Machine builders need an AC servo motor to drive ball screws, belt pulleys and gearboxes on machine tools and transfer lines. They buy it through a drives distributor, often as a replacement for a motor that has stopped a line. It must therefore fit existing bolt holes, couplings, cables and amplifiers without rework. It works through long shifts, reverses often, must turn smoothly at low speed, and is splashed with oil and coolant. The amplifier already provides overload protection and the stopping circuit.

The motor travels by parcel or pallet, so its connectors and shaft end must arrive clean and undamaged, with the shaft key included. This is a mid-priced industrial product: cost matters, but a failure in service costs the user more than the motor does. About 8,000 are needed a year.

| Subject | Target or limit |
|---|---|
| Rated output | 4.4 kW at 1,500 rpm; 28.4 N m continuous |
| Peak torque; top speed | 71.1 N m; 3,000 rpm |
| Amplifier | three-phase 200 V; 32.8 A continuous, 84 A peak |
| Position feedback | 17 bits a turn, RS-485, 5 V |
| Shaft load | 1,470 N radial anywhere on the shaft end; 490 N axial either way |
| Bearing life | 20,000 h at rated speed and full shaft load |
| Mounting | 180 mm square flange; pilot 114.3 +0/-0.025, 3.2 high; four 13.5 holes on a 200 circle |
| Shaft end | 35 +0.01/0, 76 long; 10 x 8 key, 60 long; M12 end thread |
| Connectors | MIL-DTL-5015 receptacles, 22-22 (power) and 20-29 (feedback) |
| Depth behind mounting face | 250 mm at most |
| Height above shaft axis, unplugged | 165 mm at most |
| Mass | 26 kg at most |
| Surroundings | 0 to 40 °C; IP67 except at the shaft |

## Design

## What the shaft end and the amplifier demand

The amplifier fixes the torque per ampere: 28.4 / 32.8 = 0.87 N m/A at least. It also caps the winding's own voltage at 200 V at 3,000 rpm.

The worst radial load sits at the shaft tip. With the bearing centres 142.5 mm apart and the tip 98.5 mm ahead of the front one, the front bearing carries 1,470 x 241 / 142.5 = 2,490 N and the rear one 1,020 N. The flange must pass this load, and the 71.1 N m reaction, to the machine.

## Direct drive inside a 180 mm square

A smaller motor with a 2:1 reduction would need only half the torque. It would also have to reach 6,000 rpm, and it would add backlash and gears to wear. I drive the shaft directly with a permanent-magnet rotor, which spends none of the limited current on magnetising itself.

Torque grows with the square of the rotor's radius, so the stator fills the square: 165 mm outside and 98 mm in the bore. With a 96 mm rotor and a 100 mm stack, rated torque needs a shear stress in the gap of 28.4 / (2π x 0.048² x 0.1) = 20 kPa. That is usual without a fan; the heat run must confirm it.

## Getting thick wire onto twelve teeth

A one-piece stator would have to be wound through its slot mouths, which is slow and loose with 2.5 mm wire. I split it instead. A star of teeth, open outward, takes preformed coils over PPS insulators, and a yoke ring is then pressed over the tooth tips. Bridges 0.8 mm thick hold the star together at the bore and leak a little flux. Both sheets are stamped from 0.5 mm electrical steel, 200 of each per motor.

Each phase has four coils of 14 turns in series. I estimate 0.91 N m/A. Thirteen turns would give 0.845 and miss rated torque. Sixteen would bring the cold motor's 175 V at top speed to 200 V and leave nothing to drive current. The wire runs at 32.8 / 4.9 = 6.7 A/mm². A phase holds 14.9 m of it, so the hot copper loses about 3 x 32.8² x 0.075 = 240 W.

Filled phenolic resin (bakelite) is moulded round the whole winding. It holds the wires still and carries their heat to the steel. The price is that a failed winding cannot be repaired.

## A rotor that does not cog

Twelve teeth and eight poles pull toward 24 rest positions a turn, 15° apart. The magnets therefore stand in three rows, each turned 5° from the last, so that their pulls largely cancel.

The 24 bought neodymium magnets are glued to a turned S355 core. At 3,000 rpm each 36 g magnet pulls with about 160 N on 1,030 mm² of glue, or 0.16 MPa. A 0.3 mm glass band is the second safeguard and leaves 0.7 mm of running clearance. The core is shrunk onto the shaft with 0.05 mm of interference.

## One bearing fixed, one free

The hot aluminium frame grows about 0.1 mm more than the steel shaft between the bearings. If the rear bearing were fixed, that growth would move the customer's coupling. I fix the front one, a 6209, between a lip in the flange and a screwed retainer, with a circlip on its inner ring. The rear 6206 slides against a 120 N wave spring.

With the axial load and the spring added, the front bearing's equivalent load is about 2.6 kN. Its life is (33 / 2.6)³ = 2,040 million turns, or 22,700 h at 1,500 rpm.

An aluminium seat would open by about 0.05 mm when hot and let the rear ring hammer. A pressed-in steel liner keeps the sliding fit.

The shaft is C45, turned and ground. At the 35 mm shoulder it bends with 1,470 x 76 / 4,209 = 27 MPa. The 1 mm fillet raises that to about 60 MPa, against some 250 MPa that C45 endures in rotating bending.

## Housing: one long extrusion and cast ends

A die-cast frame 154 mm long would need about 2.7 mm of draft a side at 1°. The tube wall is only 3.5 mm, less its fine grooves. An extrusion in 6063 needs no draft and gives fins on three sides and a flat deck for the connector. It is sawn, bored, milled, drilled and tapped.

The flange has an 18 mm rim and carries the motor, so it is gravity die-cast in A356. The thinner rear plate, bearing retainer, encoder cover, encoder body and pedestal are die-cast in A380. Spigots with a transition fit line up both bearings. Four M10 screws hold each end. At peak torque each front screw has to hold 71.1 / 0.0907 / 4 = 196 N by friction.

The stator is shrunk into the frame, and a 6 mm key stops it from turning.

## Seventeen bits beside a hot motor

A glass disc with 512 lines, interpolated 256 times, gives 131,072 counts. The encoder has its own two small bearings, so the main bearings' play does not change the gap at the disc. A rigidly bolted body would fight the shaft's runout. A 0.3 mm stainless spring stops the body turning but lets it follow the shaft.

A PBT spacer plate slows the heat from the rear plate. I still expect the board to reach about 97 °C, so its chips must be 125 °C grades. The emitter is rated to 125 °C too: it is a TO-46 metal can, not the usual 3 mm plastic diode. The can is live, so a glass-fibre bush keeps it off the earthed encoder body, and the tab on its brim, which would reach past the bush, is cut off.

## Leads, joints and water

The first coil of each phase has a long tail, crimped beside its 5.5 mm² lead over a 10 mm lap. The splice is sleeved, laid on the resin and bedded in epoxy, so it does not hang on the wire. The leads run round behind the winding and up through a silicone grommet into the pedestal. The earth lead is screwed to the deck.

Five thin wires join the encoder board to its receptacle, in a loop that lets the cover be held aside. They are soldered to the board and bedded in epoxy, because a usual board plug is rated to 85 °C, 12 °C short of what I expect there.

O-rings seal the frame joints and the spacer plate. Nitrile gaskets seal the cover, pedestal and receptacles, and bonded washers seal the receptacle screws. The retainer clears the shaft by 0.5 mm a side. That keeps out coarse chips, not water.

Receptacles, bearings, magnets, keys, O-rings and screws are bought.

## Assembly and service

1. Wind, link and mould the stator, splice its leads, then shrink it into the frame.
2. Fit the key, grommet, earth lead, pedestal and power receptacle, and tie the leads.
3. Guide in the rotor, with its rear bearing on, in a fixture that resists the magnets.
4. Fit the flange, front bearing, circlip and retainer, then the rear plate with its liner and spring.
5. Fit the spacer plate and encoder, solder the five wires to the board and close the cover.
6. Band the key to the shaft and push soft caps on the receptacles for shipping.

Four screws open the encoder cover without disturbing the main bearings. A new encoder must have the five wires soldered on and its angle to the poles measured again, which is work for a repair shop.

## Check against the brief

- **Rated output and peak torque:** to be tested. I estimate 29.8 N m and, as the steel saturates, 71.9 N m. The peak has only 1% in hand, the thinnest margin here. If it falls short, the stack must grow into the 24 mm of depth left.
- **Top speed and amplifier:** 175 V cold at 3,000 rpm is under 200 V. Running under load is to be worked out with the winding's inductance, then tested.
- **Feedback:** 131,072 counts, met. Accuracy and smoothness at low speed are to be tested. It is wired for 5 V and RS-485, but the data format of existing amplifiers must still be asked of the buyer.
- **Shaft load:** met at the tip, with about 60 MPa at the shoulder's fillet against 250. Axially met: forward, (490 + 120) / 4 = 153 N falls on each M4 retainer screw, which bears some 5 kN; backward, the spring helps, so 490 - 120 = 370 N falls on the circlip and the flange's lip, which each bear several kN.
- **Bearing life:** met for fatigue, 22,700 h against 20,000 h. How long the grease lasts in the heat is to be worked out from its maker's data and tested.
- **Mounting, shaft end and connectors:** met: 180 mm flange, pilot 114.3 +0/-0.025 and 3.2 high, four 13.5 holes on 200; shaft 35 +0.01/0 and 76 long, 10 x 8 x 60 key, M12; 22-22 and 20-29 receptacles.
- **Depth:** met, 226 mm of 250.
- **Height:** met, 140 mm to the receptacle and 147 mm over its cap, of 165.
- **Mass:** met, 23 kg of 26.
- **0 to 40 °C:** to be tested in a heat run, which the motor must pass before release. The winding's temperature must first be worked out from its 240 W and the iron's loss. The encoder is the weak spot, with 97 °C expected at its board. A usual board plug and plastic emitter, rated to 85 °C, would miss that by 12 °C. With soldered wires, and an emitter rated to 125 °C like the chips, 125 - 97 = 28 °C is in hand. The motor has no temperature sensor, so protection rests on the amplifier.
- **IP67 except at the shaft:** to be tested. The driven machine must close the shaft gap.
- **Arrival undamaged:** drop test to be done. The shaft end has no cover in the model yet; a sleeve and the packing must be designed first.
- **8,000 a year at a middle price:** the processes suit the volume; not costed, which must be done before release.

design.py (build123d, millimetres) builds the pieces and their assembly, and ends with product, the parts list, where each made piece names the folder of its shop programs. Its other words: bodies: what moves as one, the first standing still; joins: how the copies of a body hold; joints: a tree, each at 0 in the pose drawn; cables: drawn only; order: each copy with the way it comes from, and how far; show: about six seconds of the product at work; stands: false if it is held, hung or bolted down; mounted: what a wall, door or bench holds; in_place: wound, tied or threaded where it sits; carries: the load of its use; yearly: how many are made in a year; spec: the ratings, loads, sizes and flows of such a product; drives: what moves each axis; tolerances: datums, sizes and fits that matter, by piece. Part 1 of 3:

FILE: design.py
"""AC servo motor, 4.4 kW at 1,500 rpm, 200 V, 180 mm flange, with a 17-bit optical encoder.

Pieces of the motor are drawn with Z along the shaft toward its tip and Y up. Pieces behind the
rear plate are drawn with Z pointing backward, and those on top of the motor with Z up.
"""

import math

from build123d import *


ON_BASE = (Align.CENTER, Align.CENTER, Align.MIN)
HANGING = (Align.CENTER, Align.CENTER, Align.MAX)
CORNER = (Align.MIN, Align.MIN)
PITCH = {2: 0.4, 3: 0.5, 4: 0.7, 10: 1.5, 12: 1.75}  # ISO metric coarse threads
TAP_DRILL = {2: 1.6, 3: 2.5, 4: 3.3, 10: 8.5, 12: 10.2}
CLEAR = {2: 2.4, 3: 3.4, 4: 4.5, 10: 11}
DRAFT, CORE_DRAFT = 1, 2  # degrees, outside and on cores
LEAD_IN = 0.5
SHRINK_FIT, STATOR_FIT, LINER_FIT = 0.05, 0.09, 0.1  # interference on the diameter: rotor core, stator, bearing liner
SLIP_FIT = 0.04
SPIGOT_FIT, SPIGOT_BAND = 0.01, [0, 0.03]  # a transition fit in the frame's H7 registers, which sets both bearings in line

# Front flange: the 180 mm servo flange, pilot 114.3 +0/-0.025, four M12 bolts on a 200 circle
FLANGE, FLANGE_T, FLANGE_CORNER = 180, 18, 30
AXIS_HEIGHT = FLANGE / 2
PILOT_D, PILOT_H = 114.3, 3.2
BOLT_CIRCLE, BOLT_HOLE = 200, 13.5
FRAME_FRONT = -20  # the pad that the frame stands on, from the mounting face
FACE_RELIEF_D, FACE_RELIEF = 150, 0.6  # unmachined ring in the mounting face
RECESS_D, RECESS_DEPTH = 104.6, 8  # room for the bearing retainer
FRONT_HUB_D, FRONT_HUB_END, FRONT_LIP_D = 97, -33, 76
FLANGE_WEB, FLANGE_POCKET_R = 7, 57.5  # the flange is cored out from behind
RIBS, RIB_T = 8, 3.5
SINK_D, SINK_DEPTH = 17.5, 13.5  # for the frame screws' heads

# Frame: an extrusion with a flat deck and three finned sides, each with one screw boss
FRAME_L, FRAME_REACH, FRAME_HALF, TUBE_R = 154, 89, 54, 86
FRAME_REAR = FRAME_FRONT - FRAME_L
FINS, FIN_PITCH, FIN_T, END_FIN_T, FIN_ROOT = 12, 7.4, 2.2, 3, 0.6
BOSS_W, BOSS_FACE, BOSS_BEADS = 19, 87.8, 3
DECK_HALF, DECK_GROOVE_W, DECK_GROOVE_DEPTH = 30, 3, 2
FLUTE_PITCH, FLUTE_DEPTH = 1.8, 0.45  # the fine grooves
FINNED_SIDES = (0, 90, 180)
FRAME_SCREW_AT = (-79, 44.5)  # one of four, like a pinwheel
FRAME_THREAD = 24
STATOR_D, FRONT_REGISTER_D = 165, 163  # the step between them stops the stator
SPIGOT_L, SPIGOT_WALL = 6, 4
SEAL_CORD, SEAL_GROOVE_W, SEAL_GROOVE_DEPTH, SEAL_LAND = 2, 2.8, 1.5, 1.5
LEAD_SLOT_Z, LEAD_SLOT_W, LEAD_SLOT_L, LEAD_SLOT_R = -155, 26, 22, 7
BUSH_WALL, BUSH_RIM, BUSH_NECK, BUSH_L, BUSH_BEAD, BUSH_GRIP = 1.5, 1.5, 7.7, 9.5, 0.6, 0.15  # the grommet in that slot
EARTH_AT, EARTH_HEADING = (9.5, -126.5), 250  # the earth screw, across and along the deck, and the way its lug points
LOCK_Z, LOCK_W, LOCK_L = -131, 6, 18  # a DIN 6885 key in a slot of the deck takes the stator's torque
LABEL_Z, LABEL_L, LABEL_W, LABEL_T = -65.5, 36, 25, 0.2

# Stator: twelve teeth; the coils slide onto the tooth star, and the yoke is pressed over its tips
TEETH, SHEET, STACK = 12, 0.5, 100
SHEETS = round(STACK / SHEET)
STACK_FRONT = -41
STACK_REAR = STACK_FRONT - STACK
STATOR_BORE, TOOTH_W, SHOE_R, YOKE_R, TOOTH_TIP_R = 98, 15, 51.5, 73, 74.5
BRIDGE, NOTCH_W, PUNCH_R = 0.8, 8, 0.3  # thin bridges hold the star together
LOCK_FLOOR = 80  # of the yoke's groove for the key
LOCK_SHEETS = round((LOCK_Z + LOCK_L / 2 - STACK_REAR) / SHEET)  # the sheets in front of these are turned half round, so the key also stops the stack
TOOTH_FIT = 0.05  # interference of a tooth in its notch
INSULATOR_WALL, INSULATOR_END, INSULATOR_H, INSULATOR_CORNER = 0.95, 3, 20.3, 2.5
INSULATOR_FLANGE_T, INSULATOR_FLANGE_W, INSULATOR_DRAFT, INSULATOR_PLAY = 1.2, 2.8, 0.5, 0.05
WIRE_D, WIRE_PITCH, WIRE_BEND, TAIL_L = 2.5, 2.85, 3.9, 16.5
FIRST_ROW_R, FIRST_LAYER_V, FIRST_LAYER_END = 54.1, 10, 4.35  # middle of the first turn
LAYERS = (range(0, 7), range(6, 1, -1), range(4, 7))  # rows of each layer in winding order: 14 turns
FILM_W, FILM_END, FILM_T = 36, 6, 0.35  # insulation between coil and yoke
LINK_LEVEL, LINK_T, LINK_W, LINK_PAD_D = 12, 1.2, 4.8, 6.6
PHASES, FIRST_COIL = 3, 0  # degrees; seen from the tip the coils follow clockwise: V, U, W, V ...
RESIN_FRONT, RESIN_REAR, RESIN_BORE, RESIN_D = 13, 18, 99.2, 156
WELL_D, WELL_DEPTH = 8, 3.5  # where the phase coils' long tails leave the resin
SPLICE_L, SPLICE_W, SPLICE_H, STRANDS_D = 10, 7.3, 5.2, 2.7  # as crimped round a tail and a lead's strands
SPLICE_OFFSET, SPLICE_HEADING = 2.4, 75  # from the tail to the lead beside it; degrees from the radius through the well
SHEATH_T, SHEATH_LAP = 0.5, 5  # the sleeve over a splice, and how far it reaches past each end
SPLICE_LEVEL = RESIN_REAR + SHEATH_T + SPLICE_H / 2  # behind the stack; the sleeve lies on the resin
SPLICE_REACH = WIRE_BEND + SHEATH_LAP + SPLICE_L  # from the well to the tail's end

# Rotor: eight poles in three skewed rows
POLES, ROWS, SKEW = 8, 3, 5
ROTOR_D, CORE_D, CORE_BORE = 96, 85, 50
MAGNET_L, MAGNET_ARC, MAGNET_EDGE, BOND_LINE = 33, 42, 2.2, 0.05
ROW_PITCH = STACK / ROWS
BAND_T = 0.3
BALANCE_CIRCLE, BALANCE_D, BALANCE_DEPTH = 70, 6, 12  # holes for balancing putty

# Shaft: 35 mm end with a 10 x 8 keyway to DIN 6885 and an M12 thread
SHAFT_D, SHAFT_TIP = 35, 79
SHAFT_STEP, SHAFT_FILLET = 3, 1
KEY_W, KEY_H = 10, 8
KEY_L, KEYWAY_DEPTH = 60, 5
KEY_OUT, KEY_ANGLE = 1, 215  # the loose key stands a little past the tip
END_THREAD = 25
CENTRES = {12: 16, 4: 6}  # 60 degree centre holes at the mouths of the threads
FRONT_SHOULDER_D, REAR_SHOULDER_D = 54, 38
COLLAR_D, STUB_D, STUB_L, STUB_THREAD = 22, 9, 14, 10
RUBBER_BANDS_Z, RUBBER_BAND_W, RUBBER_BAND_T = (38, 48), 3, 1

# Bearings: bore, outside, width. The front one is fixed, the rear one floats against a wave spring
FRONT_BEARING, FRONT_BEARING_Z = (45, 85, 19), -29  # 6209
REAR_BEARING, REAR_BEARING_Z = (30, 62, 16), -170  # 6206
ENCODER_BEARING = (12, 21, 5)  # 6801
JOURNAL_FIT, FLOAT_FIT = 0.01, 0.02  # k5 on the shaft; play of the floating ring
CIRCLIP_T, CIRCLIP_GROOVE_D, CIRCLIP_GROOVE_W = 1.75, 42.5, 1.85  # DIN 471
WAVE_OD, WAVE_ID, WAVE_T, WAVE_H = 61.6, 52.3, 0.7, 2.8  # 5.5 high when free
LINER_D, LINER_L, LINER_CLOSES = 67, 20, 0.045  # its bore is ground wide by what it closes as it is pressed in
LINER_RELIEF_D, LINER_RELIEF_L = 66.8, 8  # its inner end stands clear of the hub's stiff root, so that the bearing slides there too
LINER_SEAT_BAND = [-0.03, 0]  # M7, so that the hot rear plate still grips the liner
LINER_Z = REAR_BEARING_Z - WAVE_H
RETAINER_D, RETAINER_T, RETAINER_GAP, RETAINER_BORE, RETAINER_RECESS_D = 104, 9, 0.3, 46, 62
RETAINER_CIRCLE, RETAINER_SINK_D, RETAINER_SINK, RETAINER_WEB = 94, 7.6, 4.2, 4
RETAINER_THREAD = 9

# Rear plate
PLATE_T, PLATE_LAP, EAR_T, EAR_W = 5, 0.5, 8, 20
BODY_REAR = FRAME_REAR - PLATE_T
SPOT_D, SPOT_DEPTH = 16.6, 1.5
REAR_HUB_D, REAR_RECESS_D, REAR_RECESS, REAR_HOLE_D = 77, 62, 3.5, 34
REAR_RIB_H, COVER_BOSS_D, COVER_BOSS_H = 5, 10, 8
COVER_SCREW_AT, COVER_THREAD = (44, -28), 9  # seen from behind; one of four
MOUNT_R, MOUNT_THREAD = 36, 6.5  # screws of the spacer plate and the spring mount

# Spacer plate and encoder cover
GASKET_T, GASKET_FITTED = 1, 0.8  # under the cover and both receptacles
STOP_D = 13  # pads round the cover's screws stop it on its gasket
SPACER_T, SPACER_WALL, SPACER_DISH, SPACER_HOLE, SPACER_PAD_D, SPACER_PAD = 3.2, 2.2, 3.2, 24, 7, 1
COVER_LEVEL = SPACER_T + GASKET_FITTED
SLEEVE_D, SLEEVE_BORE, SLEEVE_PLAY = 6, 3.2, 0.2  # two brass sleeves carry the spring mount through the spacer plate
SLEEVE_L = COVER_LEVEL + SPACER_PAD
COVER_SEAL_D, COVER_SEAL_CORD, COVER_GROOVE_W, COVER_GROOVE_DEPTH = 84, 1.5, 2.1, 1.15
COVER_L, COVER_R, COVER_EDGE = 43, 43, 4
COVER_WALL, COVER_FLOOR = 2.5, 3
COVER_FLANGE_R, COVER_FLANGE_T, COVER_REACH, COVER_EAR, COVER_SIDE, COVER_CORNER = 46.5, 7, 50, 33, 22, 3
COVER_FINS, COVER_FIN_PITCH, COVER_FIN_TIP, COVER_FIN_T = 5, 8.4, 49.3, 2.9
RIDGE_R, FIRST_RIDGE, RIDGE_PITCH, SHOULDER_RIDGES = 45.8, 33, 9.5, 3  # low ridges, in degrees round the cover
TOWER_W, TOWER_TOP = 40, 64
TOWER_BORE, TOWER_WALL, TOWER_ROOF = 32, 3.2, 6
ENCODER_SOCKET_Z, ENCODER_SOCKET_TOP = -204, 88
TOWER_SOCKET = BODY_REAR - COVER_LEVEL - ENCODER_SOCKET_Z

# Encoder: heights from the front face of its body
MOUNT_T, MOUNT_D, MOUNT_W, MOUNT_HOLE, MOUNT_RING, MOUNT_WINDOW = 0.3, 79.4, 52, 20, 29, 72
MOUNT_ARM, MOUNT_EYE_D = 3, 7.4
BODY_D, BODY_HUB_D, BODY_L, BODY_FLANGE_T, BODY_LIP_D, BODY_LIP = 48, 25, 11, 4, 19, 0.8  # the two bearings stand apart and are glued under a preload
BODY_SCREW_R, BODY_BOSS_D = 17, 7
HUB_SHOULDER_D, HUB_SEAT_D, HUB_BOSS_D, HUB_L, HUB_END_WALL = 14.5, 20, 14, 17.5, 3
DISC_D, DISC_T, DISC_LEVEL, TRACK_R = 36, 1, 13.7, 16  # 512 lines
MASK_T, MASK_GAP, MASK_SCREW_R, MASK_SCREW_ANGLE, MASK_WINDOW = 0.5, 0.4, 20.6, 26, (1.6, 3)
MASK_INNER_R, MASK_OUTER_R, MASK_ARC = 12, 22.7, 68
MASK_LEVEL = DISC_LEVEL - MASK_GAP - MASK_T
EMITTER_ANGLE, EMITTER_HOLE = 270, 6.1
EMITTER_D, EMITTER_BRIM_D = 4.7, 5.4  # a TO-46 can, which is joined to one of its legs; the brim's tab is cut off, as it would touch the body
EMITTER_BUSH = (4.8, 6, 4)  # bore, outside, length; it keeps the can off the earthed body
POST_R, POST_D, POST_L, POST_ANGLE = 21, 3.5, 6, 90
BOARD_T, BOARD_HOLE, BOARD_SCREW_HOLE = 1.6, 10, 2.2
BOARD_LEVEL = BODY_L + POST_L
DUST_WALL, DUST_STEP = 1, 1
HARNESS_AT, HARNESS_WAYS, HARNESS_PITCH = (0, 11.5), 5, 1.25  # the pads that its wires are soldered to
HARNESS_LOOP, HARNESS_LEVEL = 14, 14  # radius of its loop, and height over the board
STRIP_PADS_R, STRIP_PITCH, LED_PITCH = 21, 3.6, 2.5  # where the emitter's flexible strip is soldered on

# Pedestal, receptacles (MIL-DTL-5015 box mounting, shell sizes 22 and 20) and their caps
POWER_SOCKET_Z, POWER_SOCKET_TOP = -149, 140
PEDESTAL_L, PEDESTAL_W, PEDESTAL_SHIFT, PEDESTAL_TOP_W, PEDESTAL_CORNER = 56, 52, 4, 42, 2.5
PEDESTAL_H, PEDESTAL_KINK, PEDESTAL_LIP, PEDESTAL_LIP_H = 28, 13, 0.7, 3
PEDESTAL_WALL, PEDESTAL_ROOF, PEDESTAL_HOLE = 3, 4, 32.5
FOOT_RIM, FOOT_GASKET_W, FOOT_GASKET_T, FOOT_REBATE = 1.2, 3, 1.5, 1.2  # the bare rim stands on the bare deck and earths the pedestal
SOCKET_FLANGE_T, SOCKET_BACK, SOCKET_FACE = 3.2, 8, 7
POWER_FLANGE, POWER_HOLES, POWER_THREAD_D, POWER_BACK_D, POWER_INSERT_D = 41.3, 31.8, 34.9, 31.5, 28.5  # 1 3/8-18 UNEF
ENCODER_FLANGE, ENCODER_HOLES, ENCODER_THREAD_D, ENCODER_BACK_D, ENCODER_INSERT_D = 38.1, 29.4, 31.8, 28.5, 25.5  # 1 1/4-18 UNEF
POWER_PIN_D, POWER_PIN_R, POWER_CUP_D, POWER_CUP_L = 3.6, 7, 6, 6  # size 8 contacts
SIGNAL_PIN_D, SIGNAL_RINGS, SIGNAL_POTTING, SIGNAL_TAIL = 1.6, ((9.6, 12), (4.8, 4), (0, 1)), 16, 2
SOCKET_KEY = 45  # degrees; the pins are lettered clockwise from the polarising key
POWER_BASE = FRAME_REACH + PEDESTAL_H + GASKET_FITTED
ENCODER_BASE = TOWER_TOP + GASKET_FITTED
POWER_SHELL_H, ENCODER_SHELL_H = POWER_SOCKET_TOP - POWER_BASE, ENCODER_SOCKET_TOP - ENCODER_BASE
CAP_WALL, CAP_EDGE, CAP_CROWN, CAP_PIP = 1.8, 4, 2.5, 2.5
CAP_GRIP, CAP_TAPER = 0.35, 0.2  # on the radius
POWER_CAP_DEPTH, ENCODER_CAP_DEPTH = 22.2, 21.7
LEAD_D, LEAD_LEVEL, LEAD_RADII = 4, -162.5, (67.2, 71.4, 75.6)  # 5.5 mm2
LEAD_SWING = 32  # degrees past its well, where a lead has swung in line with the ring
EARTH_LEAD_D, EARTH_LOOP, EARTH_LEVEL = 3.2, 17.5, 4  # AWG 10 with thin insulation; its loop over the deck
LUG_D, LUG_T, LUG_NECK, LUG_BARREL_D, LUG_BARREL_L = 9.5, 1, 7.5, 5.6, 6.2
TIES, TIE_W, TIE_T = (43, 53), 2.5, 0.8  # degrees round the stator

# Screws (head diameter, head height, key or recess) and washers (outside, thickness): bonded seals on M3, spring washers on the others
CAP_HEAD = {4: (7, 4, 3), 10: (16, 10, 8)}
PAN_HEAD = {2: (4, 1.6, 2), 3: (5.6, 2.4, 3), 4: (8, 3.1, 4.4)}
WASHER = {3: (6.4, 1.3), 4: (7, 1.2), 10: (16, 2.5)}


def slope(height, angle=DRAFT):
    return height * math.tan(math.radians(angle))


def polar(radius, angle):
    return radius * math.cos(math.radians(angle)), radius * math.sin(math.radians(angle))


def turned(point, angle):
    return polar(math.hypot(*point), math.degrees(math.atan2(point[1], point[0])) + angle)


def pinwheel(point):
    return [turned(point, 90 * k) for k in range(4)]


def ring_of(radius, count, start=0):
    return [polar(radius, start + 360 * k / count) for k in range(count)]


def square_of(side):
    return pinwheel((side / 2, side / 2))


def half_section(*points):
    """Half the section of a round piece from (radius, height) points; a third number rounds that corner."""
    with BuildSketch(Plane.XZ) as section:
        with BuildLine():
            Polyline(*[p[:2] for p in points], close=True)
        make_face()
        for r, z, radius in (p for p in points if len(p) == 3):
            fillet(section.vertices().sort_by_distance((r, z, 0))[0], radius)
    return section.sketch


def drill_depth(size, thread):
    return thread + 3 * PITCH[size]


def tapped_hole(size, thread):
    """A blind tapped hole that runs from z = 0 downward."""
    with BuildPart() as hole:
        Cylinder(size / 2, thread, align=HANGING)
        Cylinder(TAP_DRILL[size] / 2, drill_depth(size, thread), align=HANGING)
    return hole.part


def cored_hole(diameter, depth, angle=CORE_DRAFT):
    """A cast or moulded hole from z = 0 upward, which widens as it rises."""
    with BuildPart() as hole:
        Cone(diameter / 2, diameter / 2 + slope(depth, angle), depth, align=ON_BASE)
    return hole.part


# ---------------------------------------------------------------- housing

def flute_places():
    """Where the fine grooves lie on the frame's section."""
    def along(start, end):
        count = round((end - start) / FLUTE_PITCH)
        return [start + (end - start) * k / count for k in range(1, count)]

    foot = math.sqrt(TUBE_R**2 - FRAME_HALF**2)
    first = math.degrees(math.asin(FRAME_HALF / TUBE_R))
    steps = round(math.radians(90 - 2 * first) * TUBE_R / FLUTE_PITCH)
    angles = [first + (90 - 2 * first) * k / steps for k in range(1, steps)]
    notch = [Pos(x, FRAME_HALF) for x in along(foot, FRAME_REACH - 1)] + [Pos(FRAME_HALF, y) for y in along(foot, FRAME_REACH - 1)]
    notch += [Rot(0, 0, a) * Pos(TUBE_R, 0) for a in angles]
    shoulders = [Pos(side * x, FRAME_REACH) for side in (1, -1) for x in along(DECK_HALF + DECK_GROOVE_W, FRAME_HALF)]
    beads = bead_places()
    bosses = [Pos(-BOSS_FACE, y) for a, b in zip(beads, beads[1:]) for y in along(a + 0.6, b - 0.6)]
    return [Rot(0, 0, 90 * k) * p for k in range(4) for p in notch] + shoulders + [Rot(0, 0, s) * p for s in FINNED_SIDES for p in bosses]


def bead_places():
    low, high = FRAME_HALF - BOSS_W + FIN_T / 2, FRAME_HALF - FIN_T / 2
    return [low + (high - low) * k / (BOSS_BEADS - 1) for k in range(BOSS_BEADS)]


def frame_section():
    """The outside of the extrusion."""
    end_fin = END_FIN_T / 2 - FRAME_HALF
    fins = [(end_fin, END_FIN_T)] + [(end_fin + FIN_PITCH * k, FIN_T) for k in range(1, FINS)]
    with BuildSketch() as section:
        Circle(TUBE_R)
        Rectangle(2 * FRAME_HALF, FRAME_REACH, align=(Align.CENTER, Align.MIN))
        for side in FINNED_SIDES:
            with Locations(Rot(0, 0, side)):
                with Locations((-BOSS_FACE, FRAME_HALF - BOSS_W)):
                    Rectangle(BOSS_FACE, BOSS_W, align=CORNER)
                for y, thickness in fins + [(y, FIN_T) for y in bead_places()]:
                    with Locations((-FRAME_REACH / 2, y)):
                        SlotOverall(FRAME_REACH, thickness)
        roots = [v for v in section.vertices() if abs(math.hypot(v.X, v.Y) - TUBE_R) < 1e-4 and min(abs(v.X), abs(v.Y)) < FRAME_HALF - 1]
        fillet(roots, FIN_ROOT)
        with Locations(*[(side * (DECK_HALF + DECK_GROOVE_W / 2), FRAME_REACH) for side in (1, -1)]):
            RectangleRounded(DECK_GROOVE_W, 2 * DECK_GROOVE_DEPTH, 1, mode=Mode.SUBTRACT)
        with Locations(*flute_places()):
            RegularPolygon(FLUTE_DEPTH, 4, mode=Mode.SUBTRACT)
    return section.sketch


FRAME_STEP = STACK_FRONT - FRAME_REAR
FRAME_BORE = [(STATOR_D / 2 + LEAD_IN, 0), (STATOR_D / 2, 2 * LEAD_IN), (STATOR_D / 2, FRAME_STEP), (FRONT_REGISTER_D / 2, FRAME_STEP),
              (FRONT_REGISTER_D / 2, FRAME_L - 2 * LEAD_IN), (FRONT_REGISTER_D / 2 + LEAD_IN, FRAME_L)]
DECK_THREADS = {3: [(x, POWER_SOCKET_Z - FRAME_REAR + z) for x, z in square_of(POWER_HOLES)], 4: [(EARTH_AT[0], EARTH_AT[1] - FRAME_REAR)]}
DECK_DEPTH = 12  # the holes in the deck break through into the bore


def make_frame():
    """z = 0 is the rear end."""
    with BuildPart() as frame:
        extrude(frame_section(), amount=FRAME_L)
        revolve(half_section((0, 0), *FRAME_BORE, (0, FRAME_L)), axis=Axis.Z, mode=Mode.SUBTRACT)
        for z, flip in ((FRAME_L, 0), (0, 180)):
            with Locations(*[Location((x, y, z), (flip, 0, 0)) for x, y in pinwheel(FRAME_SCREW_AT)]):
                add(tapped_hole(10, FRAME_THREAD), mode=Mode.SUBTRACT)
        with BuildSketch(Plane.XZ.offset(-FRAME_REACH)):
            with Locations((0, LEAD_SLOT_Z - FRAME_REAR)):
                RectangleRounded(LEAD_SLOT_W, LEAD_SLOT_L, LEAD_SLOT_R)
            with Locations((0, LOCK_Z - FRAME_REAR)):
                SlotOverall(LOCK_L, LOCK_W, rotation=90)
            for size, places in DECK_THREADS.items():
                with Locations(*places):
                    Circle(size / 2)
        extrude(amount=DECK_DEPTH, mode=Mode.SUBTRACT)
    return frame.part


def frame_footprint(lap):
    """The frame's outline over its fins, as the flange's pad and the rear plate have it."""
    with BuildSketch() as footprint:
        Circle(TUBE_R + lap)
        for turn in (0, 90):
            RectangleRounded(2 * (FRAME_REACH + lap), 2 * (FRAME_HALF + lap), 1.5, rotation=turn)
        fillet([v for v in footprint.vertices() if abs(math.hypot(v.X, v.Y) - TUBE_R - lap) < 1e-4], 1.5)
    return footprint.sketch


def spigot(register, face, way):
    """Outside of a spigot with its O-ring groove and lead-in, from the face that it stands on."""
    r, floor = (register - SPIGOT_FIT) / 2, register / 2 - SEAL_GROOVE_DEPTH
    steps = [(r, 0), (r, SEAL_LAND), (floor, SEAL_LAND), (floor, SEAL_LAND + SEAL_GROOVE_W), (r, SEAL_LAND + SEAL_GROOVE_W),
             (r, SPIGOT_L - LEAD_IN), (r - LEAD_IN, SPIGOT_L)]
    return [(radius, face + way * z) for radius, z in steps]


def flange_body():
    """The flange before its holes are drilled; z = 0 is the mounting face."""
    seat, spigot_end, inside = FRONT_BEARING[1] / 2, FRAME_FRONT - SPIGOT_L, FRONT_REGISTER_D / 2 - SPIGOT_WALL
    hub_root, rib_top = FRAME_FRONT - 1, FRAME_FRONT + 1
    with BuildPart() as flange:
        with BuildSketch():
            RectangleRounded(FLANGE, FLANGE, FLANGE_CORNER)
        extrude(amount=-FLANGE_T, taper=DRAFT)
        with BuildSketch(Plane.XY.offset(-FLANGE_T)):
            add(frame_footprint(FLANGE / 2 - slope(FLANGE_T) - FRAME_REACH))
        extrude(amount=FRAME_FRONT + FLANGE_T)
        revolve(half_section((0, FRAME_FRONT), *spigot(FRONT_REGISTER_D, FRAME_FRONT, -1), (0, spigot_end)), axis=Axis.Z)
        revolve(half_section((0, 0), (FACE_RELIEF_D / 2, 0), (FACE_RELIEF_D / 2 - FACE_RELIEF, -FACE_RELIEF), (0, -FACE_RELIEF)), axis=Axis.Z, mode=Mode.SUBTRACT)
        revolve(half_section((0, -FACE_RELIEF), (PILOT_D / 2, -FACE_RELIEF), (PILOT_D / 2, PILOT_H - LEAD_IN), (PILOT_D / 2 - LEAD_IN, PILOT_H), (0, PILOT_H)), axis=Axis.Z)
        # cored out from behind round the bearing hub, with ribs
        revolve(half_section((0, spigot_end), (inside, spigot_end), (inside - 1, -FLANGE_WEB, 2), (0, -FLANGE_WEB)), axis=Axis.Z, mode=Mode.SUBTRACT)
        revolve(half_section((0, -FLANGE_WEB), (FLANGE_POCKET_R + 1.5, -FLANGE_WEB), (FLANGE_POCKET_R, -FLANGE_WEB - 1.5), (FLANGE_POCKET_R - 0.5, -14, 3),
                             (FRONT_HUB_D / 2 + 1, hub_root - 2, 3), (FRONT_HUB_D / 2, FRONT_HUB_END, 1.5), (0, FRONT_HUB_END)), axis=Axis.Z)
        with BuildSketch(Plane.XY.offset(1 - FLANGE_WEB)):
            with PolarLocations((inside + FRONT_HUB_D / 2) / 2 + 1, RIBS, 180 / RIBS):
                Rectangle(inside - FRONT_HUB_D / 2 + 2, RIB_T + 1)
        extrude(amount=rib_top + FLANGE_WEB - 1, taper=CORE_DRAFT)
        # room for the retainer, bearing seat and lip
        revolve(half_section((0, PILOT_H), (RECESS_D / 2 + LEAD_IN, PILOT_H), (RECESS_D / 2, PILOT_H - LEAD_IN), (RECESS_D / 2, -RECESS_DEPTH), (seat + LEAD_IN, -RECESS_DEPTH),
                             (seat, -RECESS_DEPTH - LEAD_IN), (seat, FRONT_BEARING_Z), (FRONT_LIP_D / 2, FRONT_BEARING_Z), (FRONT_LIP_D / 2 - 0.2, FRONT_HUB_END), (0, FRONT_HUB_END)),
                axis=Axis.Z, mode=Mode.SUBTRACT)
    return flange.part


def make_front_flange():
    with BuildPart() as flange:
        add(flange_body())
        with PolarLocations(BOLT_CIRCLE / 2, 4, 45):
            Hole(BOLT_HOLE / 2)
        with Locations(*pinwheel(FRAME_SCREW_AT)):
            CounterBoreHole(CLEAR[10] / 2, SINK_D / 2, SINK_DEPTH)
        with Locations(*[(x, y, -RECESS_DEPTH) for x, y in ring_of(RETAINER_CIRCLE / 2, 4, 45)]):
            add(tapped_hole(4, RETAINER_THREAD), mode=Mode.SUBTRACT)
    return flange.part


RETAINER_NOSE = FRONT_BEARING_Z + FRONT_BEARING[2] + RECESS_DEPTH - RETAINER_GAP  # it bears on the outer ring
RETAINER_NOSE_D, RETAINER_STEP = FRONT_BEARING[1] - 0.1, RETAINER_T - RETAINER_WEB - 0.5


def retainer_body():
    """z = 0 is the back of the rim. Its bore runs close round the shaft as a gap seal."""
    rim, nose, step = RETAINER_D / 2, RETAINER_NOSE_D / 2, RETAINER_STEP
    pocket_in, pocket_out = RETAINER_RECESS_D / 2 + 4, rim - 3.5
    with BuildPart() as pockets:
        revolve(half_section((pocket_in, RETAINER_T + 1), (pocket_in + 0.4, RETAINER_WEB, 1), (pocket_out - 0.4, RETAINER_WEB, 1), (pocket_out, RETAINER_T + 1)), axis=Axis.Z)
        with BuildSketch(Plane.XY.offset(RETAINER_WEB - 1)):
            with PolarLocations(RETAINER_CIRCLE / 2 + 3, 4, 45):
                SlotCenterToCenter(6, RETAINER_SINK_D + 4.5)
            with PolarLocations(RETAINER_CIRCLE / 2 - 5, RIBS):
                Rectangle(24, RIB_T)
        extrude(amount=RETAINER_T, taper=2 * CORE_DRAFT, mode=Mode.SUBTRACT)
    with BuildPart() as retainer:
        revolve(half_section((RETAINER_BORE / 2, step), (RETAINER_RECESS_D / 2, step, 1), (RETAINER_RECESS_D / 2 + 0.4, RETAINER_NOSE + 1), (FRONT_LIP_D / 2 - 1, RETAINER_NOSE + 1),
                             (FRONT_LIP_D / 2, RETAINER_NOSE), (nose - LEAD_IN, RETAINER_NOSE), (nose, RETAINER_NOSE + LEAD_IN), (nose, 0), (rim, 0),
                             (rim - slope(RETAINER_T, CORE_DRAFT), RETAINER_T, 0.5), (RETAINER_BORE / 2, RETAINER_T)), axis=Axis.Z)
        add(pockets.part, mode=Mode.SUBTRACT)
    return retainer.part


def make_retainer():
    with BuildPart() as retainer:
        add(retainer_body())
        with Locations((0, 0, RETAINER_T)), PolarLocations(RETAINER_CIRCLE / 2, 4, 45):
            CounterBoreHole(CLEAR[4] / 2, RETAINER_SINK_D / 2, RETAINER_SINK)
    return retainer.part


LINER_BORE, LINER_OUTSIDE = REAR_BEARING[1] + FLOAT_FIT + LINER_CLOSES, LINER_D + LINER_FIT


def make_liner():
    """The steel seat of the floating bearing, before it is pressed in; z = 0 is its inner end."""
    bore, r, relief = LINER_BORE / 2, LINER_OUTSIDE / 2, LINER_RELIEF_D / 2
    with BuildPart() as liner:
        revolve(half_section((bore, 0), (relief - LEAD_IN, 0), (relief, LEAD_IN), (relief, LINER_RELIEF_L - LEAD_IN), (r, LINER_RELIEF_L),
                             (r, LINER_L), (bore + LEAD_IN, LINER_L), (bore, LINER_L - LEAD_IN)), axis=Axis.Z)
    return liner.part


PLATE_COVER_SCREWS = [(-x, y) for x, y in pinwheel(COVER_SCREW_AT)]
LINER_SEAT = LINER_Z - FRAME_REAR


def rear_plate_body():
    """The rear plate before its holes are drilled; z = 0 lies on the frame."""
    inside, hub, top = STATOR_D / 2 - SPIGOT_WALL, REAR_HUB_D / 2, LINER_SEAT + LINER_L
    floor = REAR_RECESS - PLATE_T
    with BuildPart() as plate:
        extrude(frame_footprint(PLATE_LAP), amount=-EAR_T, taper=DRAFT)
        with BuildSketch(Plane.XY.offset(-PLATE_T)) as field:  # all but the four screw ears is thinner
            Rectangle(2 * FLANGE, 2 * FLANGE)
            with Locations(*[Rot(0, 0, 90 * k) * Pos(FRAME_SCREW_AT[0] - EAR_W / 2, FRAME_SCREW_AT[1] + EAR_W / 2) for k in range(4)]):
                RectangleRounded(2 * EAR_W + 1, 2 * EAR_W + 1, 4, mode=Mode.SUBTRACT)
        extrude(amount=PLATE_T - EAR_T, mode=Mode.SUBTRACT)
        # spigot, bearing hub, ribs and screw bosses on the inside
        revolve(half_section((inside - 0.5, 0), *spigot(STATOR_D, 0, 1), (inside, SPIGOT_L)), axis=Axis.Z)
        revolve(half_section((0, 0), (hub + 2, 0), (hub + 0.8, 1.2), (hub, top, 1), (0, top)), axis=Axis.Z)
        with BuildSketch():
            with PolarLocations((inside + hub) / 2, RIBS):
                Rectangle(inside - hub + 2, RIB_T)
        extrude(amount=REAR_RIB_H, taper=2 * CORE_DRAFT)
        with BuildSketch():
            with Locations(*PLATE_COVER_SCREWS):
                Circle(COVER_BOSS_D / 2)
        extrude(amount=COVER_BOSS_H, taper=CORE_DRAFT)
        revolve(half_section((0, LINER_SEAT), (LINER_D / 2, LINER_SEAT), (LINER_D / 2, top - LEAD_IN), (LINER_D / 2 + LEAD_IN, top), (0, top)), axis=Axis.Z, mode=Mode.SUBTRACT)
        revolve(half_section((0, -PLATE_T), (REAR_RECESS_D / 2 + LEAD_IN, -PLATE_T), (REAR_RECESS_D / 2, LEAD_IN - PLATE_T), (REAR_RECESS_D / 2, floor),
                             (REAR_HOLE_D / 2, floor), (REAR_HOLE_D / 2, LINER_SEAT), (0, LINER_SEAT)), axis=Axis.Z, mode=Mode.SUBTRACT)
    return plate.part


def make_rear_plate():
    with BuildPart() as plate:
        add(rear_plate_body())
        with Locations(*[Location((x, y, -EAR_T), (180, 0, 0)) for x, y in pinwheel(FRAME_SCREW_AT)]):
            CounterBoreHole(CLEAR[10] / 2, SPOT_D / 2, SPOT_DEPTH)
        for size, thread, places in ((4, COVER_THREAD, PLATE_COVER_SCREWS), (3, MOUNT_THREAD, ring_of(MOUNT_R, 4))):
            with Locations(*[Location((x, y, -PLATE_T), (180, 0, 0)) for x, y in places]):
                add(tapped_hole(size, thread), mode=Mode.SUBTRACT)
    return plate.part


# ---------------------------------------------------------------- stator

def tooth_star():
    with BuildSketch() as star:
        RegularPolygon(SHOE_R, TEETH, major_radius=False, rotation=180 / TEETH)
        with PolarLocations(0, TEETH):
            Rectangle(TOOTH_TIP_R, TOOTH_W, align=(Align.MIN, Align.CENTER))
        with PolarLocations(STATOR_BORE / 2 + BRIDGE, TEETH, 180 / TEETH):
            Rectangle(10, NOTCH_W, align=(Align.MIN, Align.CENTER), mode=Mode.SUBTRACT)
        fillet(star.vertices(), PUNCH_R)
    return star.sketch


def yoke_window():
    with BuildSketch() as window:
        RegularPolygon(YOKE_R, TEETH, major_radius=False, rotation=180 / TEETH)
        with PolarLocations(0, TEETH):
            Rectangle(TOOTH_TIP_R, TOOTH_W - TOOTH_FIT, align=(Align.MIN, Align.CENTER))
        fillet(window.vertices(), PUNCH_R)
    return window.sketch


def make_tooth_lamination():
    with BuildPart() as sheet:
        with BuildSketch():
            add(tooth_star())
            Circle(STATOR_BORE / 2, mode=Mode.SUBTRACT)
        extrude(amount=SHEET)
    return sheet.part


def make_yoke_lamination():
    with BuildPart() as sheet:
        with BuildSketch():
            Circle((STATOR_D + STATOR_FIT) / 2)
            with Locations((0, LOCK_FLOOR)):
                RectangleRounded(LOCK_W + SLIP_FIT, LOCK_W, PUNCH_R, align=(Align.CENTER, Align.MIN), mode=Mode.SUBTRACT)
            add(yoke_window(), mode=Mode.SUBTRACT)
        extrude(amount=SHEET)
    return sheet.part


def make_stator_key():
    """Both ends round; it lies on z = 0."""
    with BuildPart() as key:
        with BuildSketch():
            SlotOverall(LOCK_L - 0.2, LOCK_W)
        extrude(amount=LOCK_W)
        chamfer(key.edges().filter_by(Plane.XY), PUNCH_R)
    return key.part


INSULATOR_INSIDE = TOOTH_W / 2 + INSULATOR_PLAY + slope(INSULATOR_H, INSULATOR_DRAFT)
INSULATOR_OUTSIDE = INSULATOR_INSIDE + INSULATOR_WALL
INSULATOR_LEG = STACK / 2 - 0.2


def make_insulator():
    """Half a bobbin: its flange lies on the tooth's shoe at z = 0, and the stack's end face is y = 0."""
    flange = INSULATOR_OUTSIDE + INSULATOR_FLANGE_W
    with BuildPart() as insulator:
        with BuildSketch() as sleeve:
            with Locations((-INSULATOR_OUTSIDE, -INSULATOR_LEG)):
                Rectangle(2 * INSULATOR_OUTSIDE, INSULATOR_LEG + INSULATOR_END, align=CORNER)
            fillet(sleeve.vertices().group_by(Axis.Y)[-1], INSULATOR_CORNER)
        extrude(amount=INSULATOR_H, taper=INSULATOR_DRAFT)
        with BuildSketch() as rim:
            with Locations((-flange, -INSULATOR_LEG)):
                Rectangle(2 * flange, INSULATOR_LEG + INSULATOR_END + INSULATOR_FLANGE_W, align=CORNER)
            fillet(rim.vertices().group_by(Axis.Y)[-1], INSULATOR_CORNER + INSULATOR_FLANGE_W)
        extrude(amount=INSULATOR_FLANGE_T, taper=INSULATOR_DRAFT)
        with BuildSketch():
            with Locations((-INSULATOR_INSIDE, -STACK)):
                Rectangle(2 * INSULATOR_INSIDE, STACK + slope(INSULATOR_H, INSULATOR_DRAFT), align=CORNER)
        extrude(amount=INSULATOR_H, taper=INSULATOR_DRAFT, mode=Mode.SUBTRACT)
    return insulator.part


def make_coil_film():
    """It slips over the tooth's tip and covers the coil's back; its length lies along Y."""
    with BuildPart() as film:
        with BuildSketch():
            RectangleRounded(FILM_W, STACK + 2 * FILM_END, 2)
            Rectangle(TOOTH_W + 0.2, STACK + 0.2, mode=Mode.SUBTRACT)
        extrude(amount=FILM_T)
    return film.part


def wire_place(row, layer, side):
    return FIRST_ROW_R + WIRE_PITCH * row, side * (FIRST_LAYER_V + WIRE_PITCH * layer)


COIL_START, COIL_FINISH = wire_place(0, 0, 1), wire_place(LAYERS[-1][-1], len(LAYERS) - 1, -1)


def coil_corners():
    """The corners of the wire's path, from the start tail to the finish tail."""
    legs = [(row, 0, side) for row in LAYERS[0] for side in (1, -1)]
    legs += [(row, 1, side) for row in LAYERS[1] for side in (-1, 1)][1:]
    legs += [(row, 2, side) for row in LAYERS[2] for side in (-1, 1)][:-1]
    corners = [(*COIL_START, -TAIL_L)]
    for k, pair in enumerate(zip(legs, legs[1:])):
        overhang = FIRST_LAYER_END + WIRE_PITCH * pair[1][1]
        corners += [(*wire_place(*leg), -overhang if k % 2 else STACK + overhang) for leg in pair]
    return corners + [(*COIL_FINISH, -TAIL_L)]


def wound_wire(corners):
    """Wire round the tooth that lies along +X; z = 0 is the stack's rear face; its class H enamel is left out."""
    with BuildPart() as coil:
        with BuildLine() as path:
            FilletPolyline(*corners, radius=WIRE_BEND)
        with BuildSketch(Plane(origin=corners[0], z_dir=path.wire() % 0)):
            Circle(WIRE_D / 2)
        sweep(path=path.wire())
    return coil.part


def make_coil():
    return wound_wire(coil_corners())


TAIL_WAY = Vector(polar(1, math.degrees(math.atan2(COIL_START[1], COIL_START[0])) + SPLICE_HEADING))
TAIL_KNEE = Vector(*COIL_START, -SPLICE_LEVEL)
TAIL_END = TAIL_KNEE + TAIL_WAY * SPLICE_REACH
UPRIGHT_TAIL_L = SPLICE_LEVEL + SPLICE_REACH - WIRE_BEND * (2 - math.pi / 2)


def make_phase_coil():
    """The first coil of a phase: its long start tail stands upright for moulding and crimping, and is then laid down on the resin."""
    return wound_wire([tuple(TAIL_END), tuple(TAIL_KNEE), *coil_corners()[1:]])


def splice_section(wall):
    """The tail lies at the origin, and the lead beside it toward +X."""
    with BuildSketch() as section:
        with Locations((SPLICE_OFFSET / 2, 0)):
            SlotOverall(SPLICE_W + 2 * wall, SPLICE_H + 2 * wall)
    return section.sketch


def make_phase_splice():
    """Tail and lead lie side by side through its whole length; z = 0 is the tail's end, where the lead comes in."""
    with BuildPart() as splice:
        extrude(splice_section(0), amount=-SPLICE_L)
        Hole(WIRE_D / 2)
        with Locations((SPLICE_OFFSET, 0)):
            Hole(STRANDS_D / 2)
    return splice.part


def make_splice_sleeve():
    """Pushed over the splice, whose shape it takes; z = 0 is the middle of both."""
    with BuildPart() as sleeve:
        extrude(splice_section(SHEATH_T), amount=SPLICE_L / 2 + SHEATH_LAP, both=True)
        extrude(splice_section(0), amount=SPLICE_L / 2 + SHEATH_LAP, both=True, mode=Mode.SUBTRACT)
    return sleeve.part


COIL_ANGLES = [FIRST_COIL - 360 / TEETH * k for k in range(TEETH)]
LINK_ENDS = [COIL_FINISH, turned(COIL_START, -3 * 360 / TEETH)]  # on to the next coil of the same phase
STAR_ENDS = [turned(COIL_FINISH, -360 / TEETH * k) for k in range(3)]
LEAD_TAILS = [turned(COIL_START, angle) for angle in COIL_ANGLES[:PHASES]]


def link_outline(ends):
    """A curved copper bar with an eye for each coil tail that it joins."""
    first, last = Vector(ends[0]), Vector(ends[-1])
    middle = (first.normalized() + last.normalized()).normalized() * (first.length + last.length) / 2
    with BuildSketch() as link:
        with BuildLine(mode=Mode.PRIVATE) as spine:
            ThreePointArc(first, middle, last)
        SlotArc(spine.wire(), LINK_W)
        with Locations(*ends):
            Circle(LINK_PAD_D / 2)
    return link.sketch


def link_bar(ends):
    with BuildPart() as link:
        extrude(link_outline(ends), amount=LINK_T, dir=(0, 0, 1))
        with Locations(*ends):
            Hole(WIRE_D / 2)
    return link.part


def make_coil_link():
    return link_bar(LINK_ENDS)


def make_star_link():
    return link_bar(STAR_ENDS)


def coil_room():
    """What one coil, its insulators and its film take up in the resin; the resin between the turns is left out."""
    half, rim = WIRE_D / 2, INSULATOR_FLANGE_W + INSULATOR_PLAY
    outer = wire_place(LAYERS[0][-1], 0, 1)[0] + half
    starts = [SHOE_R] + [wire_place(min(rows), 0, 1)[0] - half for rows in LAYERS[1:]]
    with BuildPart() as room:
        for layer, start in enumerate(starts):
            reach, overhang = wire_place(0, layer, 1)[1] + half, FIRST_LAYER_END + WIRE_PITCH * layer + half
            with BuildPart(mode=Mode.PRIVATE) as step:
                with BuildSketch(Plane.YZ.offset(start)):
                    with Locations((0, STACK / 2)):
                        RectangleRounded(2 * max(reach, INSULATOR_OUTSIDE + rim), STACK + 2 * max(overhang, INSULATOR_END + rim), WIRE_BEND + half - 0.2)
                extrude(amount=outer - start + INSULATOR_PLAY * 2)
                if layer:
                    chamfer(step.faces().sort_by(Axis.X)[0].edges(), 0.7)
            add(step.part)
        with BuildSketch(Plane.YZ.offset(starts[1])):  # where the wire crosses into the last layer
            with Locations((-0.8, STACK + overhang / 2 + 1)):
                RectangleRounded(2 * reach - 3, overhang - 2, 2)
        extrude(amount=starts[2] - starts[1] + 1)
        with BuildSketch(Plane.YZ.offset(outer + 2 * INSULATOR_PLAY)):
            with Locations((0, STACK / 2)):
                RectangleRounded(FILM_W, STACK + 2 * FILM_END, 2)
        extrude(amount=YOKE_R - outer - 2 * INSULATOR_PLAY)
        with Locations((SHOE_R, 0, 0)):  # the shoe's rounded corners under the insulator
            Box(1, 2 * (INSULATOR_OUTSIDE + rim), STACK, align=ON_BASE)
        with Locations((*COIL_START, 0), (*COIL_FINISH, 0)):
            Cylinder(half, TAIL_L, align=HANGING)
    return room.part


def winding_room():
    """The wound stator as it stands in the mould."""
    room, link = coil_room(), link_outline(LINK_ENDS)
    with BuildPart() as winding:
        with BuildSketch():
            Circle((STATOR_D + STATOR_FIT) / 2)
            RegularPolygon(YOKE_R, TEETH, major_radius=False, rotation=180 / TEETH, mode=Mode.SUBTRACT)
            add(tooth_star())
            Circle(STATOR_BORE / 2, mode=Mode.SUBTRACT)
        extrude(amount=STACK)
        with PolarLocations(0, TEETH):
            add(room)
        with BuildSketch(Plane.XY.offset(-LINK_LEVEL)):
            with Locations(*[Rot(0, 0, angle) for angle in COIL_ANGLES[:-3]]):
                add(link)
            with Locations(Rot(0, 0, COIL_ANGLES[-3])):
                add(link_outline(STAR_ENDS))
        extrude(amount=LINK_T, dir=(0, 0, -1))
        with Locations(*LEAD_TAILS):
            Cylinder(WIRE_D / 2, UPRIGHT_TAIL_L, align=HANGING)
    return winding.part


def resin_skin():
    """The outside of the encapsulation: a ring at each end of the stack, and all that lies between."""
    bore, rim = RESIN_BORE / 2, RESIN_D / 2
    front, rear = slope(RESIN_FRONT, CORE_DRAFT), slope(RESIN_REAR, DRAFT)
    with BuildPart() as skin:
        revolve(half_section((bore, 0), (bore + rear, -RESIN_REAR, 0.8), (rim - rear, -RESIN_REAR, 1.5), (rim, 0), (rim, STACK),
                             (rim - front, STACK + RESIN_FRONT, 1.5), (bore + front, STACK + RESIN_FRONT, 0.8), (bore, STACK)), axis=Axis.Z)
        with Locations(*[Location((x * 1.02, y * 1.02, WELL_DEPTH - RESIN_REAR), (180, 0, 0)) for x, y in LEAD_TAILS]):
            add(cored_hole(WELL_D, WELL_DEPTH, 5), mode=Mode.SUBTRACT)
    return skin.part


def make_encapsulation():
    with BuildPart() as resin:
        add(resin_skin())
        add(winding_room(), mode=Mode.SUBTRACT)
    return resin.part


# ---------------------------------------------------------------- rotor

COLLAR_END = BODY_REAR - COVER_LEVEL
STUB_END = COLLAR_END - STUB_L
CIRCLIP_Z = FRONT_BEARING_Z + FRONT_BEARING[2]
FRONT_JOURNAL, REAR_JOURNAL = FRONT_BEARING[0] + JOURNAL_FIT, REAR_BEARING[0] + JOURNAL_FIT
REAR_SHOULDER_Z, REAR_JOURNAL_END = REAR_BEARING_Z + REAR_BEARING[2], REAR_BEARING_Z - 1.5
# (diameter, from, to) from the tip backward
SHAFT_STEPS = [(SHAFT_D, SHAFT_TIP, SHAFT_STEP), (FRONT_JOURNAL, SHAFT_STEP, FRONT_BEARING_Z), (FRONT_SHOULDER_D, FRONT_BEARING_Z, STACK_FRONT),
               (CORE_BORE + SHRINK_FIT, STACK_FRONT, STACK_REAR), (REAR_SHOULDER_D, STACK_REAR, REAR_SHOULDER_Z), (REAR_JOURNAL, REAR_SHOULDER_Z, REAR_JOURNAL_END),
               (COLLAR_D, REAR_JOURNAL_END, COLLAR_END), (STUB_D - SLIP_FIT / 2, COLLAR_END, STUB_END)]
SHOULDER_FILLET, SMALL_FILLET = 0.8, 0.4


def shaft_outline():
    """(radius, z) from the tip backward, with a lead-in at each step and a radius at each loaded shoulder."""
    points = []
    for k, (d, start, end) in enumerate(SHAFT_STEPS):
        before, after = SHAFT_STEPS[k - 1][0] if k else 0, SHAFT_STEPS[k + 1][0] if k + 1 < len(SHAFT_STEPS) else 0
        root = SHAFT_FILLET if d == SHAFT_D else SHOULDER_FILLET if d > COLLAR_D and abs(d - CORE_BORE) > 1 else SMALL_FILLET
        points += [(d / 2 - LEAD_IN, start), (d / 2, start - LEAD_IN)] if d > before else [(d / 2, start, root)]
        points += [(d / 2, end + LEAD_IN), (d / 2 - LEAD_IN, end)] if d > after else [(d / 2, end, root)]
    return points

def make_shaft():
    """z = 0 lies in the mounting face; the keyway faces +X."""
    with BuildPart() as shaft:
        revolve(half_section((0, SHAFT_TIP), *shaft_outline(), (0, STUB_END)), axis=Axis.Z)
        with BuildSketch(Plane.XY.offset(CIRCLIP_Z)):
            Circle(FRONT_JOURNAL)
            Circle(CIRCLIP_GROOVE_D / 2, mode=Mode.SUBTRACT)
        extrude(amount=CIRCLIP_GROOVE_W, mode=Mode.SUBTRACT)
        with BuildSketch(Plane.YZ.offset(SHAFT_D / 2 - KEYWAY_DEPTH)):
            with Locations((0, SHAFT_TIP)):
                SlotOverall(2 * KEY_L, KEY_W, rotation=90)
        extrude(amount=KEYWAY_DEPTH, mode=Mode.SUBTRACT)
        for size, thread, end in ((12, END_THREAD, Pos(0, 0, SHAFT_TIP)), (4, STUB_THREAD, Location((0, 0, STUB_END), (180, 0, 0)))):
            with Locations(end):
                add(tapped_hole(size, thread), mode=Mode.SUBTRACT)
                Cone(0, CENTRES[size] / 2, CENTRES[size] / 2 / slope(1, 30), align=HANGING, mode=Mode.SUBTRACT)
    return shaft.part


def make_rotor_core():
    """z = 0 is the rear face."""
    with BuildPart() as core:
        Cylinder(CORE_D / 2, STACK, align=ON_BASE)
        Hole(CORE_BORE / 2)
        chamfer(core.edges().filter_by(GeomType.CIRCLE), LEAD_IN)
        with Locations((0, 0, 0), (0, 0, STACK)), PolarLocations(BALANCE_CIRCLE / 2, POLES):
            Hole(BALANCE_D / 2, BALANCE_DEPTH)
    return core.part


def magnet_section():
    """Crowned, so that the flux is nearly a sine."""
    seat = CORE_D / 2 + BOND_LINE
    inner = [polar(seat, side * MAGNET_ARC / 2) for side in (-1, 0, 1)]
    outer = [polar(seat + MAGNET_EDGE, MAGNET_ARC / 2), (ROTOR_D / 2, 0), polar(seat + MAGNET_EDGE, -MAGNET_ARC / 2)]
    with BuildSketch() as section:
        with BuildLine():
            ThreePointArc(*inner)
            Line(inner[-1], outer[0])
            ThreePointArc(*outer)
            Line(outer[-1], inner[0])
        make_face()
    return section.sketch


def make_magnet():
    with BuildPart() as magnet:
        extrude(magnet_section(), amount=MAGNET_L, dir=(0, 0, 1))
    return magnet.part


def make_magnet_band():
    """Glass tape wound tight over one row: it lies on the crowns and spans the valleys."""
    crown = min(magnet_section().edges().filter_by(GeomType.CIRCLE), key=lambda e: e.radius)
    with BuildPart() as band:
        with BuildSketch():
            for radius, mode in ((crown.radius + BAND_T, Mode.ADD), (crown.radius, Mode.SUBTRACT)):
                with BuildSketch(mode=Mode.PRIVATE) as outline:
                    RegularPolygon(crown.arc_center.X, POLES)
                    offset(amount=radius)
                add(outline.sketch, mode=mode)
        extrude(amount=MAGNET_L)
    return band.part


def make_key():
    """One end round, one square; it lies on x = 0 with its square end at z = 0."""
    with BuildPart() as key:
        with BuildSketch(Plane.YZ):
            SlotOverall(2 * KEY_L, KEY_W, rotation=90)
            Rectangle(KEY_W, KEY_L, align=(Align.CENTER, Align.MIN), mode=Mode.SUBTRACT)
        extrude(amount=KEY_H)
        chamfer(key.edges().filter_by(Plane.YZ), 0.4)
    return key.part


def make_rubber_band():
    """As it is stretched round shaft and key."""
    r, top = SHAFT_D / 2, SHAFT_D / 2 - KEYWAY_DEPTH + KEY_H
    corner = (top, KEY_W / 2 - 0.2)
    leaves = math.degrees(math.atan2(corner[1], corner[0]) + math.acos(r / math.hypot(*corner)))
    with BuildSketch() as inside:
        with BuildLine():
            ThreePointArc(polar(r, leaves), (-r, 0), polar(r, -leaves))
            Polyline(polar(r, -leaves), (top, -corner[1]), corner, polar(r, leaves))
        make_face()
    with BuildPart() as band:
        with BuildSketch():
            add(inside.sketch)
            offset(amount=RUBBER_BAND_T)
            add(inside.sketch, mode=Mode.SUBTRACT)
        extrude(amount=RUBBER_BAND_W / 2, both=True)
    return band.part


# ---------------------------------------------------------------- bearings

def bearing_ring(size, outer):
    """A ring of a shielded deep-groove ball bearing; the shields belong to the outer one."""
    bore, outside, width = size
    pitch, ball = (bore + outside) / 4, 0.3 * (outside - bore)
    inner_land, outer_land = pitch - 0.32 * ball, pitch + 0.32 * ball
    with BuildPart() as ring:
        with BuildSketch(Plane.XZ) as section:
            low, high = (outer_land, outside / 2) if outer else (bore / 2, inner_land)
            with Locations((low, 0)):
                Rectangle(high - low, width, align=CORNER)
            fillet(section.vertices().group_by(Axis.X)[-1 if outer else 0], 1)
            if outer:
                with Locations((inner_land + 0.3, 0.6), (inner_land + 0.3, width - 1.1)):
                    Rectangle(outer_land - inner_land, 0.5, align=CORNER)
            with Locations((pitch, width / 2)):
                Circle(ball / 2 + 0.03, mode=Mode.SUBTRACT)
        revolve(axis=Axis.Z)
    return ring.part


def bearing_balls(size):
    bore, outside, width = size
    pitch, ball = (bore + outside) / 4, 0.3 * (outside - bore)
    with BuildPart() as balls:
        with Locations((0, 0, width / 2)):
            Cylinder(pitch + 0.2 * ball, 1.5)
            Cylinder(pitch - 0.2 * ball, 1.5, mode=Mode.SUBTRACT)
            with PolarLocations(pitch, 9):
                Sphere(ball / 2)
    return balls.part


def tube(bore, outside, length):
    with BuildPart() as ring:
        Cylinder(outside / 2, length, align=ON_BASE)
        Hole(bore / 2)
    return ring.part


def make_encoder_bearing_inner():
    return tube(ENCODER_BEARING[0], 14.9, ENCODER_BEARING[2])


def make_encoder_bearing_outer():
    bore, outside, width = ENCODER_BEARING
    with BuildPart() as ring:
        add(tube(18, outside, width))
        with Locations((0, 0, 0.3)):
            add(tube(15, 18, width - 0.6))  # shields and balls
    return ring.part


def make_circlip():
    """DIN 471, 45 x 1.75, sprung into its groove."""
    inner, lug, back, gap, lug_w, hole = CIRCLIP_GROOVE_D / 2, 6.7, 4.7, 5.6, 5, 2.5
    across = (gap + lug_w) / 2
    with BuildPart() as ring:
        with BuildSketch() as flat:
            with Locations((0, 0.2 * back)):
                Circle(inner + 0.8 * back)
            with Locations((-across, -0.6 * inner), (across, -0.6 * inner)):
                Rectangle(lug_w, inner + lug, align=(Align.CENTER, Align.MAX))
            Circle(inner + lug, mode=Mode.INTERSECT)
            Circle(inner, mode=Mode.SUBTRACT)
            Rectangle(gap, inner + 2 * lug, align=(Align.CENTER, Align.MAX), mode=Mode.SUBTRACT)
            fillet(flat.vertices(), 0.15 * back)
            down = math.sqrt((inner + lug - hole) ** 2 - across**2)
            with Locations((-across, -down), (across, -down)):
                Circle(hole / 2, mode=Mode.SUBTRACT)
        extrude(amount=CIRCLIP_T)
    return ring.part


def make_wave_spring():
    """Three waves, at working height: it presses with 120 N."""
    wave = (WAVE_H - WAVE_T) / 2
    rims = [Edge.make_spline([(*polar(d / 2, a), wave + wave * math.cos(math.radians(3 * a))) for a in range(0, 360, 10)], periodic=True) for d in (WAVE_ID, WAVE_OD)]
    with BuildPart() as spring:
        extrude(Face.make_surface_from_curves(*rims), amount=WAVE_T, dir=(0, 0, 1))
    return spring.part


# ---------------------------------------------------------------- encoder cover

def cover_outline(tower):
    """The cover's flange, seen from behind; the spacer plate has it with the tower's foot."""
    with BuildSketch() as outline:
        Circle(COVER_FLANGE_R)
        with Locations(*[Rot(0, 0, 90 * k) * Pos(0, -COVER_EAR) for k in range(4)]):
            RectangleRounded(COVER_REACH, COVER_EAR + COVER_SIDE, COVER_CORNER, align=CORNER)
        if tower:
            RectangleRounded(TOWER_W, TOWER_TOP, 1, align=(Align.CENTER, Align.MIN))
    return outline.sketch


def make_spacer_plate():
    """It keeps the motor's heat from the encoder; z = 0 lies on the rear plate."""
    boss = REAR_RECESS_D / 2 - 0.1
    groove_in, groove_out = COVER_SEAL_D / 2 - 0.2, COVER_SEAL_D / 2 - 0.2 + COVER_GROOVE_W
    with BuildPart() as plate:
        extrude(cover_outline(tower=True), amount=SPACER_T, taper=DRAFT)
        revolve(half_section((0, 0), (boss, 0), (boss - 0.1, -SPACER_DISH, 0.8), (0, -SPACER_DISH)), axis=Axis.Z)
        revolve(half_section((0, SPACER_T), (boss - SPACER_WALL, SPACER_T), (boss - SPACER_WALL - 0.3, SPACER_WALL - SPACER_DISH, 1), (SPACER_HOLE / 2 + 0.1, SPACER_WALL - SPACER_DISH),
                             (SPACER_HOLE / 2, -SPACER_DISH), (0, -SPACER_DISH)), axis=Axis.Z, mode=Mode.SUBTRACT)
        add(tube(2 * groove_in, 2 * groove_out, COVER_GROOVE_DEPTH), mode=Mode.SUBTRACT)
        with Locations(*[(x, y, SPACER_T) for x, y in ring_of(MOUNT_R, 2)]):
            Cone(SPACER_PAD_D / 2, SPACER_PAD_D / 2 - 0.1, GASKET_FITTED + SPACER_PAD, align=ON_BASE)
        with BuildSketch(Plane.XY.offset(SPACER_T)):
            with Locations(*pinwheel(COVER_SCREW_AT)):
                Circle(STOP_D / 2)
            add(offset(cover_outline(tower=False), -0.2, mode=Mode.PRIVATE), mode=Mode.INTERSECT)
        extrude(amount=GASKET_FITTED)
        for diameter, places in ((CLEAR[3], ring_of(MOUNT_R, 2)), (SLEEVE_D + SLEEVE_PLAY, MOUNT_SCREWS), (CLEAR[4], pinwheel(COVER_SCREW_AT))):
            with Locations(*places):
                add(cored_hole(diameter, COVER_LEVEL + SPACER_PAD, DRAFT), mode=Mode.SUBTRACT)
    return plate.part


def make_mount_sleeve():
    return tube(SLEEVE_BORE, SLEEVE_D, SLEEVE_L)
